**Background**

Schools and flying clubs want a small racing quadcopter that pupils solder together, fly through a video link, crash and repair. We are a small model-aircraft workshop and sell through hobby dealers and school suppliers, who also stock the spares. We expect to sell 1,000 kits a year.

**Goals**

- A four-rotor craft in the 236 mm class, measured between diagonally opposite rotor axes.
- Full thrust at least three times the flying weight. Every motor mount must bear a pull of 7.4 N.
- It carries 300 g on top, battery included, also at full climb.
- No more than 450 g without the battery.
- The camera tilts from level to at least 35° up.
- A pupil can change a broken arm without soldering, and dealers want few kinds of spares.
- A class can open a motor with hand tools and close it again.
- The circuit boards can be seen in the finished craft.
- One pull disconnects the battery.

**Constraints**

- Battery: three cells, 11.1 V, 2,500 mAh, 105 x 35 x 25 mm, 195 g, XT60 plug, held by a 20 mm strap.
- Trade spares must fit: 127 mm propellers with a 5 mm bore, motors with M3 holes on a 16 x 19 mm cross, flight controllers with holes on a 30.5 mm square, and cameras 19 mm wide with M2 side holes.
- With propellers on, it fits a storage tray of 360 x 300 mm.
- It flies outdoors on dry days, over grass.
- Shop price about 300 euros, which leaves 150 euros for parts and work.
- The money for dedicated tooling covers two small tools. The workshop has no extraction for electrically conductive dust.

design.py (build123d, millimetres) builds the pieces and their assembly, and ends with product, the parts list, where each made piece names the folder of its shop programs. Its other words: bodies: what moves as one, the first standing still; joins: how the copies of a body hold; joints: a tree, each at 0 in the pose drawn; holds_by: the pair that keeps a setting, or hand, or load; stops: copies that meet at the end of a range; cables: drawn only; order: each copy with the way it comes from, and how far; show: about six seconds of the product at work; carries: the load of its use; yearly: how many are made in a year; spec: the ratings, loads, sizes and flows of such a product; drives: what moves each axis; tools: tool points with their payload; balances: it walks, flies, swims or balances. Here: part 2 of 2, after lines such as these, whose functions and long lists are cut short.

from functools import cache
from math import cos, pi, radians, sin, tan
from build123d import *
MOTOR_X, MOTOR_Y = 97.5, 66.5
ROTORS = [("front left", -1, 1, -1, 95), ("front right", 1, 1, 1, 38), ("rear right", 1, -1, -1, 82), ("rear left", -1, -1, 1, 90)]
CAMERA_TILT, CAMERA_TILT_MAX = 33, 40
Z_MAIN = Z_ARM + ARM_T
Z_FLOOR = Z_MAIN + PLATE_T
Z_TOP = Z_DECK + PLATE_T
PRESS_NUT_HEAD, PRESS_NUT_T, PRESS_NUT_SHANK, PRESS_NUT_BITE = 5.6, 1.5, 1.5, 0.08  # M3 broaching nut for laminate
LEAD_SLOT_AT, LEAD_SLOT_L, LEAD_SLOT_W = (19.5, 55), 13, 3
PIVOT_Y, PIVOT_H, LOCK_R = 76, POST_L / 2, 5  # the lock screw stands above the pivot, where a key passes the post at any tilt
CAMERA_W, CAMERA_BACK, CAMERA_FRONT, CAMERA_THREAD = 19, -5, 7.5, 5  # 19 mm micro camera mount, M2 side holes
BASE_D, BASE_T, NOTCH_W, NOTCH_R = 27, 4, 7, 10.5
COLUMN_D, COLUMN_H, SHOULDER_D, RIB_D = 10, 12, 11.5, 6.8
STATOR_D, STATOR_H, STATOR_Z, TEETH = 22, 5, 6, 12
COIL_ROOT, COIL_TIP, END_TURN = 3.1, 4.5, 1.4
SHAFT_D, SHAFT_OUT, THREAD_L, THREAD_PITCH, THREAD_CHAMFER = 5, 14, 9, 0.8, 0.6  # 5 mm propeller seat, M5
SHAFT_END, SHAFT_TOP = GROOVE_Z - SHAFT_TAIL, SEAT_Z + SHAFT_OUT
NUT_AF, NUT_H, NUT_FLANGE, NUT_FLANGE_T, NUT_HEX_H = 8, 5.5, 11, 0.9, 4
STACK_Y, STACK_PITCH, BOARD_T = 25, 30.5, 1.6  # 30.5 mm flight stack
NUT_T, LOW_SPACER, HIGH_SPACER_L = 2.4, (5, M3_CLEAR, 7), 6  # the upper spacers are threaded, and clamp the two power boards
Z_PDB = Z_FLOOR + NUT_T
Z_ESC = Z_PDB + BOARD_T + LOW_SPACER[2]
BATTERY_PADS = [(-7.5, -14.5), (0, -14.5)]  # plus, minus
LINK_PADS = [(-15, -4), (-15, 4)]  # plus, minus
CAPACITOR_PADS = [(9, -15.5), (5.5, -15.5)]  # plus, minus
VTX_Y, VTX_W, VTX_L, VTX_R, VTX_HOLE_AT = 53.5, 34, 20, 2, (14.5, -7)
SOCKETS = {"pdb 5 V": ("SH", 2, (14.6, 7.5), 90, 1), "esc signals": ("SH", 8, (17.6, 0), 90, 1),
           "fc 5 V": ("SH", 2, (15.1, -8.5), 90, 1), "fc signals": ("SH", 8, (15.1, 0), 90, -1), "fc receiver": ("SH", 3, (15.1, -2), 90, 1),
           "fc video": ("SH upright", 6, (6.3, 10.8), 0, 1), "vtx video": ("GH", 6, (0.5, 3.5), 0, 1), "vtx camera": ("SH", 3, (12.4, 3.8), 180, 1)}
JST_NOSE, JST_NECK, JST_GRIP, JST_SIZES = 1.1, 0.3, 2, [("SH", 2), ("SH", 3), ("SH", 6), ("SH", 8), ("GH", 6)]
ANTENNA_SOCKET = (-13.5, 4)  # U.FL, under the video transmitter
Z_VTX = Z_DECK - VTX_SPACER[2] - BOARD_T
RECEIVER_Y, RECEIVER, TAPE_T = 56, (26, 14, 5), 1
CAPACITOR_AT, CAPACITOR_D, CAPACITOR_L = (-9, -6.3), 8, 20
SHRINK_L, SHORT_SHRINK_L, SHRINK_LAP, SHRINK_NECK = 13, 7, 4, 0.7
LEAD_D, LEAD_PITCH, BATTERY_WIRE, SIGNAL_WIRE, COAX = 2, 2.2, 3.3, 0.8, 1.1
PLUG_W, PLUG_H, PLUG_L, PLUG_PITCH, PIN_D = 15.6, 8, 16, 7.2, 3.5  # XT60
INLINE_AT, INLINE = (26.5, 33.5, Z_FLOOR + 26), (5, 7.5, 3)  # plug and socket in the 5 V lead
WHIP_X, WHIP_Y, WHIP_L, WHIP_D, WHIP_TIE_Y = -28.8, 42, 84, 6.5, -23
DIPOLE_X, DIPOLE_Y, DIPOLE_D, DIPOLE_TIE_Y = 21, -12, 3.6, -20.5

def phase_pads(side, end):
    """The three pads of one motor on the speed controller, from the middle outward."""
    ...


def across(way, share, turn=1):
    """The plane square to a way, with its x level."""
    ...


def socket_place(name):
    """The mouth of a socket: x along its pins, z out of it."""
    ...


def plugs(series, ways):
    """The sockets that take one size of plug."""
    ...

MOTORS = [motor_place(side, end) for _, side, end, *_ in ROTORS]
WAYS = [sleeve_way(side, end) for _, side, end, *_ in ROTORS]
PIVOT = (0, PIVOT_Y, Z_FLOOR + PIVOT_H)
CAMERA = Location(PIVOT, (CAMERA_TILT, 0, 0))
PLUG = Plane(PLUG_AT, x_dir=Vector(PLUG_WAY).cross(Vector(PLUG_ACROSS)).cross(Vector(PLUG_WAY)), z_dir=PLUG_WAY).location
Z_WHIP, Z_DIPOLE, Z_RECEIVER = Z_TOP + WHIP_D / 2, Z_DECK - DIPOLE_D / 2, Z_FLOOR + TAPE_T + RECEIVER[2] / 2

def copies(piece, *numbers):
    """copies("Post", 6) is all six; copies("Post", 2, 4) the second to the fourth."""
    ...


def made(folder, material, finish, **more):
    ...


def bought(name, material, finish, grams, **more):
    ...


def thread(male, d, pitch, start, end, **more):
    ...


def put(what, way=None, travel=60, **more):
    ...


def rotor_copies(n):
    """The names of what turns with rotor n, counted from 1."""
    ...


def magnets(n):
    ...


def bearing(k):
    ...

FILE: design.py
def motor_joins(n):
    # The shaft's step and its clip keep it in the inner rings: with the clip out, a bell pulls off by hand.
    # Each bell is balanced with putty once its magnets are bonded, which no step says
    r, base = rotor_copies(n), f"Motor base-{n}"
    return [[f"Stator core-{n}", base, "glue"], *[[bearing(k)[0], base, "press"] for k in (2 * n - 1, 2 * n)],
            [r["shaft"], r["cap"], "press"], [r["ring"], r["cap"], "glue"], [r["clip"], r["shaft"], "snap"], *[[m, r["ring"], "glue"] for m in magnets(n)]]


def motor_steps(n):
    r, clip_way = rotor_copies(n), -Plane(MOTORS[n - 1]).x_dir
    return {"group": f"motor {n}", "steps": [
        put(f"Motor base-{n}"), put(bearing(2 * n - 1), BELOW, 10), put(bearing(2 * n), ABOVE, 10),
        put([f"Stator core-{n}", f"Stator winding-{n}"], ABOVE, 15),
        {"group": f"bell {n}", "steps": [put(r["cap"]), put(r["shaft"], BELOW, 25), put(r["ring"], BELOW, 20), put(magnets(n), BELOW, 20)]},
        put(f"@bell {n}", ABOVE, 25), put(r["washer"], BELOW, 5), put(r["clip"], clip_way, 20)]}


def cable(d, finish, *points):
    """Each point is a place and a direction, after its body's name if that isn't the frame."""
    return {"d": d, "finish": finish, "through": [[p[0] if len(p) > 2 else "frame", list(p[-2]), list(Vector(p[-1]).normalized())] for p in points]}


def over_floor(x, y, height):
    return Vector(x, y, Z_FLOOR + height)


def on_stack(pad, z):
    return Vector(pad[0], STACK_Y + pad[1], z)


def motor_leads(n):
    """Three leads from the winding, through the sleeve, to the pads of the speed controller."""
    _, side, end, *_ = ROTORS[n - 1]
    way, motor, leads = WAYS[n - 1], Plane(MOTORS[n - 1]), []
    for k, pad in enumerate(phase_pads(side, end)):
        aside = side * end * (k - 1) * LEAD_PITCH
        steps = 4 if end > 0 else 10
        last = across(way, 1).offset((SHORT_SHRINK_L if end > 0 else SHRINK_L) - SHRINK_LAP)
        planes = [across(way, 0).offset(SHRINK_LAP - SHRINK_L), *[across(way, i / steps) for i in range(steps + 1)], last]
        start = motor.from_local_coords((NOTCH_R - 1.2, aside, STATOR_Z - END_TURN - LEAD_D / 2))
        arch = [(over_floor(side * (11.5 + 2 * k), 1.7 * k - 3, 13), (-side, 0.8, 0.3))] if end < 0 else []
        leads.append(cable(LEAD_D, "black rubber" if end > 0 else "#b4b4aa rubber", (start, motor.x_dir + Vector(0, 0, -0.4)),
                           *[(p.from_local_coords((aside, 0, 0)), p.z_dir) for p in planes], *arch,
                           (on_stack(pad, Z_ESC + BOARD_T + LEAD_D / 2), (-side * (0.3 if end > 0 else 0.9), -end, 0))))
    return leads


def harness(colours, *points):
    """Thin wires side by side. Each point is a place, a direction and the step from wire to wire."""
    return [cable(SIGNAL_WIRE, WIRE[colour], *[(*p[:-3], Vector(p[-3]) + Vector(p[-1]) * (k - (len(colours) - 1) / 2), p[-2]) for p in points])
            for k, colour in enumerate(colours)]


def mouth(name):
    """Where the wires leave the plug in a socket."""
    return (socket_place(name) * Pos(0, 0, JST_NECK + JST_GRIP)).position


def plug_in(*names):
    """The steps that push the plugs into these sockets."""
    sizes = {name: (SOCKETS[name][0][:2], SOCKETS[name][1]) for name in names}
    return [put(f"Plug {series}{ways}-{plugs(series, ways).index(name) + 1}", Plane(socket_place(name)).z_dir, 2) for name, (series, ways) in sizes.items()]


def power_leads():
    plug, z = Plane(PLUG), Z_PDB + BOARD_T
    plus, minus = ((plug.from_local_coords((s * PLUG_PITCH / 2, 0, -1)), -plug.z_dir) for s in (1, -1))
    pads = [on_stack(pad, z + BATTERY_WIRE / 2) for pad in BATTERY_PADS]
    over = CAPACITOR_D + BATTERY_WIRE / 2 + 0.45  # they cross the capacitor
    leads = [cable(BATTERY_WIRE, WIRE["red"], plus, (over_floor(-5.7, CAPACITOR_AT[1], over), (-0.1, 1, 0)), (pads[0], (-0.1, 1, -0.15))),
             cable(BATTERY_WIRE, WIRE["black"], minus, (over_floor(1.7, CAPACITOR_AT[1], over), (-0.1, 1, 0)), (pads[1], (-0.1, 1, -0.15)))]
    for colour, link, pad, aside in zip(("red", "black"), LINK_PADS, CAPACITOR_PADS, (-1.75, 1.75)):
        end = Vector(CAPACITOR_AT[0] + CAPACITOR_L, CAPACITOR_AT[1] + aside, Z_FLOOR + CAPACITOR_D / 2)
        leads += [cable(BATTERY_WIRE, WIRE[colour], (on_stack(link, z), ABOVE), (on_stack(link, Z_ESC), ABOVE)),
                  cable(1, WIRE[colour], (end, RIGHT), (end + Vector(6 - 0.6 * aside, 6 - 0.9 * aside, 0.6), FORWARD), (on_stack(pad, z + 0.5), (-0.6, 0.8, 0)))]
    return leads


def signal_leads():
    esc, fc, video = mouth("esc signals"), mouth("fc signals"), mouth("fc video")
    turn, inline, camera = Vector(esc.X + 4.5, STACK_Y, (esc.Z + fc.Z) / 2), Vector(INLINE_AT) + Vector(0, 0, INLINE[2] / 2), Plane(CAMERA)
    return [
        *harness(["red", "black", "orange", "brown", "orange", "brown", "yellow", "black"], (esc, RIGHT, FORWARD),
                 (turn - Vector(0, 0, 3.7), RIGHT, FORWARD), (turn + Vector(3.7, 0, 0), ABOVE, FORWARD), (turn + Vector(0, 0, 3.7), LEFT, FORWARD), (fc, LEFT, FORWARD)),
        *harness(["red", "black"], (mouth("pdb 5 V"), RIGHT, FORWARD), (over_floor(23.5, 38, 9.5), (0.15, 0.6, 0.8), (-0.9, 0.4, 0)), (over_floor(25, 43, 22), ABOVE, LEFT),
                 (inline + Vector(0, INLINE[1] / 2), BACKWARD, LEFT)),
        *harness(["red", "black"], (inline - Vector(0, INLINE[1] / 2), BACKWARD, LEFT),
                 (over_floor(23.5, 17.5, 25.5), (-0.4, -0.8, -0.4), (-0.9, 0.45, 0)), (mouth("fc 5 V"), (-1, 0.2, 0), FORWARD)),
        *harness(["red", "brown", "orange"], (mouth("fc receiver"), RIGHT, FORWARD), (over_floor(30, 20.5, 23), RIGHT, FORWARD), (over_floor(35, 25, 22), FORWARD, LEFT),
                 (over_floor(31, 33, 19), (-0.2, 1, -0.3), (-0.5, 0.2, 0.8)), (over_floor(30.5, 45, 12.5), (-0.1, 0.8, -0.6), (-0.5, 0.4, 0.7)),
                 (over_floor(22, 52, 4.5), (-1, 0.1, -0.2), (-0.1, -0.9, 0.3)), ((RECEIVER[0] / 2, RECEIVER_Y - 4, Z_RECEIVER), LEFT, BACKWARD)),
        # The transmitter's leads lie in loops, 70 and 55 long: their far ends are plugged into flight controller and camera with the deck 30 above its posts.
        *harness(["red", "black", "yellow", "black", "white", "black"], (video, ABOVE, RIGHT), (video + Vector(0, -2.6, 2.6), BACKWARD, RIGHT),
                 (over_floor(video.X, 23, 24.8), BACKWARD, RIGHT), (over_floor(video.X, 15, 24.8), BACKWARD, RIGHT), (over_floor(video.X, 12.3, 27.5), ABOVE, RIGHT),
                 (over_floor(video.X, 15, 30.2), FORWARD, RIGHT), (over_floor(video.X, 35, 31.5), FORWARD, RIGHT), (mouth("vtx video"), FORWARD, (1.25, 0, 0))),
        *harness(["red", "black", "yellow"], (mouth("vtx camera"), FORWARD, LEFT), (over_floor(11.3, 65.3, 26), (-0.3, 0, -1), LEFT),
                 (over_floor(8, 59, 21.3), (-0.3, -1, 0), LEFT), (over_floor(5, 48.5, 21.3), BACKWARD, LEFT), (over_floor(4.5, 45.8, 18.6), BELOW, LEFT),
                 (over_floor(4, 48.5, 15.9), FORWARD, LEFT), (over_floor(3, 63, 15.9), FORWARD, LEFT),
                 ("camera", camera.from_local_coords((3, CAMERA_BACK, 5)), camera.y_dir, LEFT)),
        cable(COAX, WIRE["black"], ((ANTENNA_SOCKET[0], VTX_Y + ANTENNA_SOCKET[1], Z_VTX - 2), LEFT), ((-LEAD_SLOT_AT[0], 57, 42), (0, -0.15, 1)),
              ((-LEAD_SLOT_AT[0], 55.5, Z_TOP), (-0.1, -0.5, 0.85)), ((WHIP_X, WHIP_Y, Z_WHIP), BACKWARD)),
        cable(COAX, WIRE["black"], ((9, RECEIVER_Y - RECEIVER[1] / 2, Z_RECEIVER), (0.7, -0.6, 0.1)), (over_floor(19, 47.5, 9.5), (0.4, 0.1, 0.9)),
              (over_floor(20.3, 46.5, 21), ABOVE), ((20, 36, Z_DIPOLE - 2), BACKWARD), ((18.6, 2, Z_DIPOLE - 2), BACKWARD), ((DIPOLE_X, DIPOLE_Y, Z_DIPOLE), BACKWARD))]


ABOVE, BELOW, LEFT, RIGHT, FORWARD, BACKWARD = (0, 0, 1), (0, 0, -1), (-1, 0, 0), (1, 0, 0), (0, 1, 0), (0, -1, 0)
WIRE = {"black": "black rubber", "red": "#a8242c rubber", "orange": "#b8642c rubber", "brown": "#5e3020 rubber", "yellow": "#c9a548 rubber", "white": "#d8d4d0 rubber"}
CARBON, RED, WHITE = "#27272c plastic", "#b02530 anodised", "#e8e8e4 plastic"
NUMBERS = range(1, len(ROTORS) + 1)
SLEEVES = [f"{name.capitalize()} sleeve-1" for name, *_ in ROTORS]
ARM_TIES = ["Front tie-1", "Front tie-2", "Rear tie-1", "Rear tie-2"]
SHRINKS = [["Heat shrink-1", "Short heat shrink-1"], ["Heat shrink-2", "Short heat shrink-2"], ["Heat shrink-3", "Heat shrink-5"], ["Heat shrink-4", "Heat shrink-6"]]
DIPOLE = ["Receiver antenna boot-1", "Receiver antenna tube-1", "Receiver antenna tip-1"]
CAMERA_UNIT = ["Camera-1", "Camera glass-1", *copies("Camera case screw", 4)]
STATOR_NAME, BEARING_NAME = "wound stator 2205, 12 slots, 2300 rpm/V, 11.1 V 20 A", "ball bearing 693ZZ 3 x 8 x 4"
CAMERA_NAME, DIPOLE_NAME, PLUG_NAME = "FPV camera 19 mm, 5 V 0.1 A", "sleeve dipole antenna 2.4 GHz", "XT60 plug, male, 60 A (100 A for seconds)"
SHAFT_THREAD = (True, SHAFT_D, THREAD_PITCH, (0, 0, SHAFT_TOP - THREAD_L), (0, 0, SHAFT_TOP))
NUT_THREAD = (False, SHAFT_D, THREAD_PITCH, (0, 0, 0), (0, 0, NUT_H))
RPM = 20500  # under load, on three cells

product = {
    "name": "FPV racing quadcopter kit, 236 mm",
    "yearly": 1000,
    "pieces": {
        "Main plate": made("main_plate", "phenolic laminate", CARBON),
        "Clamp plate": made("clamp_plate", "phenolic laminate", CARBON),
        "Arm": made("arm", "phenolic laminate", CARBON),
        "Cheek": made("cheek", "phenolic laminate", CARBON),
        "Deck": made("deck", "PC", "clear"),
        "Post": made("post", "aluminium 6061-T6", "#2a2622 anodised"),
        "Motor base": made("motor_base", "aluminium 6061-T6", RED),
        "Bell cap": made("bell_cap", "aluminium 6061-T6", RED),
        "Flux ring": made("flux_ring", "mild steel S235", "blackened steel"),
        "Shaft RH": made("shaft_rh", "stainless steel 420", "stainless steel", threads=[thread(*SHAFT_THREAD)]),
        "Shaft LH": made("shaft_lh", "stainless steel 420", "stainless steel", threads=[thread(*SHAFT_THREAD, left=True)]),
        "Propeller CCW": made("propeller_ccw", "PC", "#3566be plastic"),
        "Propeller CW": made("propeller_cw", "PC", "#3566be plastic"),
        "Distribution board": made("distribution_board", "FR4", "black plastic"),
        "Speed controller": made("speed_controller", "FR4", "black plastic"),
        "Flight controller": made("flight_controller", "FR4", "black plastic"),
        "Video transmitter": made("video_transmitter", "FR4", "black plastic"),
        "Stator core": bought(STATOR_NAME, "electrical steel M270-35A", "#2f5f46 paint", 5.5),
        "Stator winding": bought(STATOR_NAME, "copper", "copper", 4.5),
        "Magnet": bought("neodymium arc magnet N52SH (150 C), 5.3 x 4 x 1.6", "neodymium", "nickel", 0.3),
        # Balls, cage and shields are drawn as one with the outer ring
        "Bearing outer ring": bought(BEARING_NAME, "bearing steel 100Cr6", "steel", 0.6),
        "Bearing inner ring": bought(BEARING_NAME, "bearing steel 100Cr6", "steel", 0.2),
        "Shaft washer": bought("brass shim washer 3 x 5 x 0.3", "brass C260", "brass", 0.03),
        "Shaft clip": {"bought": "DIN6799 2.3"},
        "Propeller nut RH": bought("flanged nylon-insert lock nut M5, aluminium", "aluminium 7075-T6", RED, 0.7, threads=[thread(*NUT_THREAD)]),
        "Propeller nut LH": bought("flanged nylon-insert lock nut M5 left-hand, aluminium", "aluminium 7075-T6", "#19191c anodised", 0.7, threads=[thread(*NUT_THREAD, left=True)]),
        "Press nut": bought("knurled broaching nut M3 for laminate (type KF2), 4.2 hole", "free-cutting steel 11SMnPb30", "blackened steel", 0.3,
                            threads=[thread(False, 3, 0.5, (0, 0, PRESS_NUT_T), (0, 0, -PRESS_NUT_SHANK))]),
        # The M3 screws carry a nylon locking patch, and are drawn to 0.35 N m; on the deck and in the stack's nylon nuts and spacers to 0.1 N m
        "Arm screw": {"bought": "ISO7380 M3x12", "finish": "blackened steel"},
        "Post screw": {"bought": "ISO7380 M3x8", "finish": "blackened steel"},
        "Deck screw": {"bought": "ISO7380 M3x8", "finish": "steel"},
        "Motor screw": {"bought": "ISO7380 M3x10", "finish": "blackened steel"},
        "Stack screw": {"bought": "ISO7380 M3x30", "finish": "steel"},
        "Stack nut": bought("nylon hexagon nut M3", "PA6", "black plastic", 0.05, threads=[thread(False, 3, 0.5, (0, 0, 0), (0, 0, NUT_T))]),
        "Lower spacer": bought("nylon spacer 3.2 x 5 x 7", "PA6", "black plastic", 0.1),
        "Upper spacer": bought("nylon hexagon spacer M3 x 6, threaded through", "PA6", "black plastic", 0.13, threads=[thread(False, 3, 0.5, (0, 0, 0), (0, 0, HIGH_SPACER_L))]),
        "Damper": bought("silicone grommet M3 for a 4 mm hole", "silicone", "dark grey rubber", 0.1),
        "Stack lock nut": {"bought": "ISO10511 M3"},
        "Capacitor": bought("electrolytic capacitor 470 uF 25 V, low ESR, 8 x 20", "aluminium 1050-H14", "#8e8e94 paint", 1.6),
        "Transmitter spacer": bought("nylon spacer 2.2 x 4 x 5", "PA6", "black plastic", 0.05),
        # The transmitter's lock nuts are only snug: 40 N a screw, 3.3 MPa under its cone in the polycarbonate
        "Transmitter screw": {"bought": "ISO10642 M2x12", "finish": "steel"},
        "Transmitter nut": {"bought": "ISO10511 M2"},
        "Foam tape": bought("double-sided foam tape 1 mm", "foam", "black rubber", 0.1),
        "Receiver": bought("radio receiver 2.4 GHz, 6 channels, serial output, 5 V 0.05 A", "ABS", "black plastic", 4),
        "Camera": bought(CAMERA_NAME, "ABS", "#151518 plastic", 8, threads=[
            thread(False, 2, 0.4, (s * CAMERA_W / 2, 0, z), (s * (CAMERA_W / 2 - CAMERA_THREAD), 0, z)) for s in (-1, 1) for z in (0, LOCK_R)]),
        "Camera glass": bought(CAMERA_NAME, "glass", "#b8bcc0 paint", 0.3),
        "Camera case screw": bought(CAMERA_NAME, "stainless steel 304", "stainless steel", 0.05),
        "Camera spacer": bought("nylon spacer 2.2 x 4.5 x 4", "PA6", "black plastic", 0.05),
        "Camera screw": {"bought": "ISO4762 M2x10", "finish": "steel"},
        **{name[:-2]: bought("braided polyester sleeving 6 mm", "fabric", "#a0a82c plastic", 0.4 if end > 0 else 0.6) for name, (_, _, end, *_) in zip(SLEEVES, ROTORS)},
        "Heat shrink": bought("heat-shrink tube 8 mm, 13 long", "TPE", "#b5303a rubber", 0.15),
        "Short heat shrink": bought("heat-shrink tube 8 mm, 7 long", "TPE", "#b5303a rubber", 0.1),
        **{name: bought("cable tie 2.5 x 100", "PA6", WHITE, 0.2) for name in ("Front tie", "Rear tie", "Video antenna tie", "Receiver antenna tie")},
        "Video antenna": bought("whip antenna 5.8 GHz with U.FL lead", "ABS", "#1b1b1f plastic", 5),
        "Receiver antenna boot": bought(DIPOLE_NAME, "PVC", "#1d2638 plastic", 0.4),
        "Receiver antenna tube": bought(DIPOLE_NAME, "brass C260", "#8c7048 paint", 0.5),
        "Receiver antenna tip": bought(DIPOLE_NAME, "PVC", "#1d2628 plastic", 0.1),
        "Battery plug": bought(PLUG_NAME, "PA6", "#e9b84e plastic", 1.4),
        "Battery plug pin": bought(PLUG_NAME, "brass C360", "gold", 1),
        # Each plug holds by friction in its socket, which is a part of the made board
        **{f"Plug {series}{ways}": bought(f"JST {series} plug, {ways} ways, 1 A", "PA6", WHITE, round(0.02 * ways, 2)) for series, ways in JST_SIZES},
        "Battery plug tie": bought("cable tie 2.5 x 100", "PA6", "black plastic", 0.2),
        "Inline plug": bought("wire-to-wire plug and socket, 2 ways, 1.25 mm pitch, 1 A", "PA6", "#d9cdb4 plastic", 0.15),
    },
    "bodies": {
        "frame": [],
        **{f"{ROTORS[n - 1][0]} rotor": [*rotor_copies(n).values(), *magnets(n), *copies("Bearing inner ring", 2 * n - 1, 2 * n)] for n in NUMBERS},
        "camera": [*CAMERA_UNIT, *copies("Camera spacer", 4), *copies("Camera screw", 4)],
    },
    "joins": [
        *[[nut, "Main plate-1", "press"] for nut in copies("Press nut", 12)],
        *[join for n in NUMBERS for join in motor_joins(n)],
        ["Foam tape-1", "Main plate-1", "glue"], ["Receiver-1", "Foam tape-1", "glue"], ["Capacitor-1", "Main plate-1", "glue"],
        *[[tie, other, "tie"] for n, tie, sleeve in zip(NUMBERS, ARM_TIES, SLEEVES) for other in (f"Arm-{n}", sleeve)],
        *[[shrink, sleeve, "crimp"] for pair, sleeve in zip(SHRINKS, SLEEVES) for shrink in pair],
        ["Battery plug-1", "Main plate-1", "glue"], ["Battery plug tie-1", "Battery plug-1", "tie"],  # the tie also passes under the truss
        ["Video antenna tie-1", "Deck-1", "tie"], ["Video antenna tie-1", "Video antenna-1", "tie"],
        ["Receiver antenna tie-1", "Deck-1", "tie"], ["Receiver antenna tie-1", DIPOLE[0], "tie"],
    ],
    "joints": [
        *[{"name": name, "type": "hinge", "on": "frame", "moves": f"{name} rotor", "at": [side * MOTOR_X, end * MOTOR_Y, Z_MAIN + COLUMN_H / 2], "axis": [0, 0, hand]}
          for name, side, end, hand, _ in ROTORS],
        {"name": "camera tilt", "type": "hinge", "on": "frame", "moves": "camera", "at": list(PIVOT), "axis": [1, 0, 0],
         "range": [-CAMERA_TILT, CAMERA_TILT_MAX - CAMERA_TILT], "holds_by": ["Camera spacer-2", "Cheek-1"]},
    ],
    "stops": [{"joint": "camera tilt", "at": at, "between": ["Camera screw-2", "Cheek-1"]} for at in (-CAMERA_TILT, CAMERA_TILT_MAX - CAMERA_TILT)],
    # Direct drive at 4.1 mN m an ampere: 15 A steady, 20 A at full throttle, where the propeller takes 0.08 N m and pulls with 690 g.
    "drives": [{"joint": ROTORS[n - 1][0], "by": [f"Stator core-{n}", f"Flux ring-{n}"], "rated": 0.06, "peak": 0.082, "speed": RPM * 6, "brake": False} for n in NUMBERS],
    "tools": [{"on": "Deck-1", "at": [0, 0, Z_TOP], "payload_kg": 0.3}],  # the battery and 100 g more
    "carries": [{"on": ["Deck-1"], "newtons": 15}],  # the same, at full climb
    "balances": True,
    # Rails
    #   11.1 V, 60 A steady and 80 A for seconds: the 3-cell pack, through the XT60 plug and two 14 AWG leads to the distribution board with its
    #     capacitor, and by two links up to the speed controller. Pulling the plug cuts all; the radio's arming switch and a lost link stop the motors.
    #     As is usual on such craft, this rail has no fuse; the flight controller measures it, and warns before the cells run low.
    #   5 V, 3 A, of which 0.7 A is used: the fused step-down converter on the distribution board, by the two-wire lead with the inline plug to the
    #     flight controller, and from there to receiver, video transmitter and camera.
    #   3.3 V: 0.6 A from the flight controller's regulator, 0.15 A from the speed controller's.
    # Motors: each has its own three half bridges on the speed controller (60 A transistors for its 20 A, and a gate driver for each bridge, fed from
    #   the 11.1 V rail), and three soldered 0.75 mm2 leads in its sleeve. Hot, the bridges lose 8 W in all at 15 A a motor, and 14 W at 20 A.
    #   They have no brake and no encoder: the bridges brake them, and sense their back-EMF. A processor cuts its motor when that fails (a jammed
    #   propeller), and throttles it when its own temperature passes 120 C.
    # Throttles, telemetry and battery voltage: the eight-wire lead between speed controller and flight controller.
    # Gyro and barometer: on the flight controller. Receiver: the three-wire lead to its serial input, and a coaxial lead to the dipole.
    # Camera: three wires to the video transmitter, six from there through the flight controller's overlay and back, and a coaxial lead to the whip.
    # The like three-way plugs of receiver and camera both have 5 V, ground and signal on pins 1, 2 and 3.
    "cables": [*power_leads(), *[lead for n in NUMBERS for lead in motor_leads(n)], *signal_leads()],
    # The leads of motors, battery and capacitor are soldered as each board goes on, which no step says
    "order": [
        put("Main plate-1"), put(copies("Press nut", 12), ABOVE, 10),
        put(copies("Stack screw", 4), BELOW, 35), put(copies("Stack nut", 4), ABOVE, 35),
        put(copies("Post", 6), ABOVE, 40), put(copies("Post screw", 6), BELOW, 15),
        put(copies("Arm", 4), BELOW, 15), put("Clamp plate-1", BELOW, 15), put(copies("Arm screw", 12), BELOW, 15),
        *[step for n in NUMBERS for step in (motor_steps(n), put(f"@motor {n}", ABOVE, 30))], put(copies("Motor screw", 16), BELOW, 15),
        put("Foam tape-1", ABOVE), put("Receiver-1", ABOVE),
        put("Distribution board-1", ABOVE), put("Capacitor-1", ABOVE), put(["Battery plug-1", *copies("Battery plug pin", 2)], ABOVE, 30),
        put("Battery plug tie-1", in_place="tied"),
        put(copies("Lower spacer", 4), ABOVE), put("Speed controller-1", ABOVE),
        put(SLEEVES, in_place="threaded"), put([s for pair in SHRINKS for s in pair], in_place="threaded"), put(ARM_TIES, in_place="tied"),
        put(copies("Upper spacer", 4), ABOVE),
        {"group": "flight controller", "steps": [put("Flight controller-1"), put(copies("Damper", 4), ABOVE, 10)]},
        put("@flight controller", ABOVE), put(copies("Stack lock nut", 4), ABOVE), put("Inline plug-1", RIGHT, 15),
        *plug_in("pdb 5 V", "esc signals", "fc signals", "fc 5 V", "fc receiver"),
        {"group": "camera", "steps": [put(CAMERA_UNIT), *[step for way, first in ((LEFT, 1), (RIGHT, 3)) for step in (
            put(copies("Camera spacer", first, first + 1), way, 10), put(f"Cheek-{(first + 1) // 2}", way, 10), put(copies("Camera screw", first, first + 1), way, 15))]]},
        # The whip's lead goes through its slot and snaps on the transmitter while the deck lies on the bench.
        {"group": "deck", "steps": [put("Deck-1"), put(copies("Transmitter screw", 2), ABOVE, 15), put(copies("Transmitter spacer", 2), BELOW, 15),
                                    {"group": "transmitter", "steps": [put("Video transmitter-1"), *plug_in("vtx video", "vtx camera")]},
                                    put("@transmitter", BELOW, 15), put(copies("Transmitter nut", 2), BELOW, 10),
                                    put("Video antenna-1", ABOVE, 15), put("Video antenna tie-1", in_place="tied")]},
        put("@camera", ABOVE), *plug_in("fc video"), put("@deck", ABOVE, 30), put(copies("Deck screw", 6), ABOVE, 15),
        put(DIPOLE, RIGHT, 20), put("Receiver antenna tie-1", in_place="tied"),
        put([rotor_copies(n)["propeller"] for n in NUMBERS], ABOVE, 20), put([rotor_copies(n)["nut"] for n in NUMBERS], ABOVE, 15),
    ],
    "show": [
        {"move": {"camera tilt": -CAMERA_TILT}, "seconds": 0.8}, {"move": {"camera tilt": 0}, "seconds": 0.8},
        {"move": {name: 360 for name, *_ in ROTORS}, "seconds": 1.5},
        {"move": {name: 3600 for name, *_ in ROTORS}, "seconds": 3, "steady": True},
    ],
    # A rotor is rated for a pull of 750 g; the left arms are as the right ones.
    "spec": {"grams": 370, "volts": 11.1, "mates": [["Flight controller-1", f"holes {STACK_PITCH}"]],
             "loads": [{"on": f"Motor base-{n}", "newtons": 7.4, "way": list(ABOVE)} for n in (2, 3)]},
}
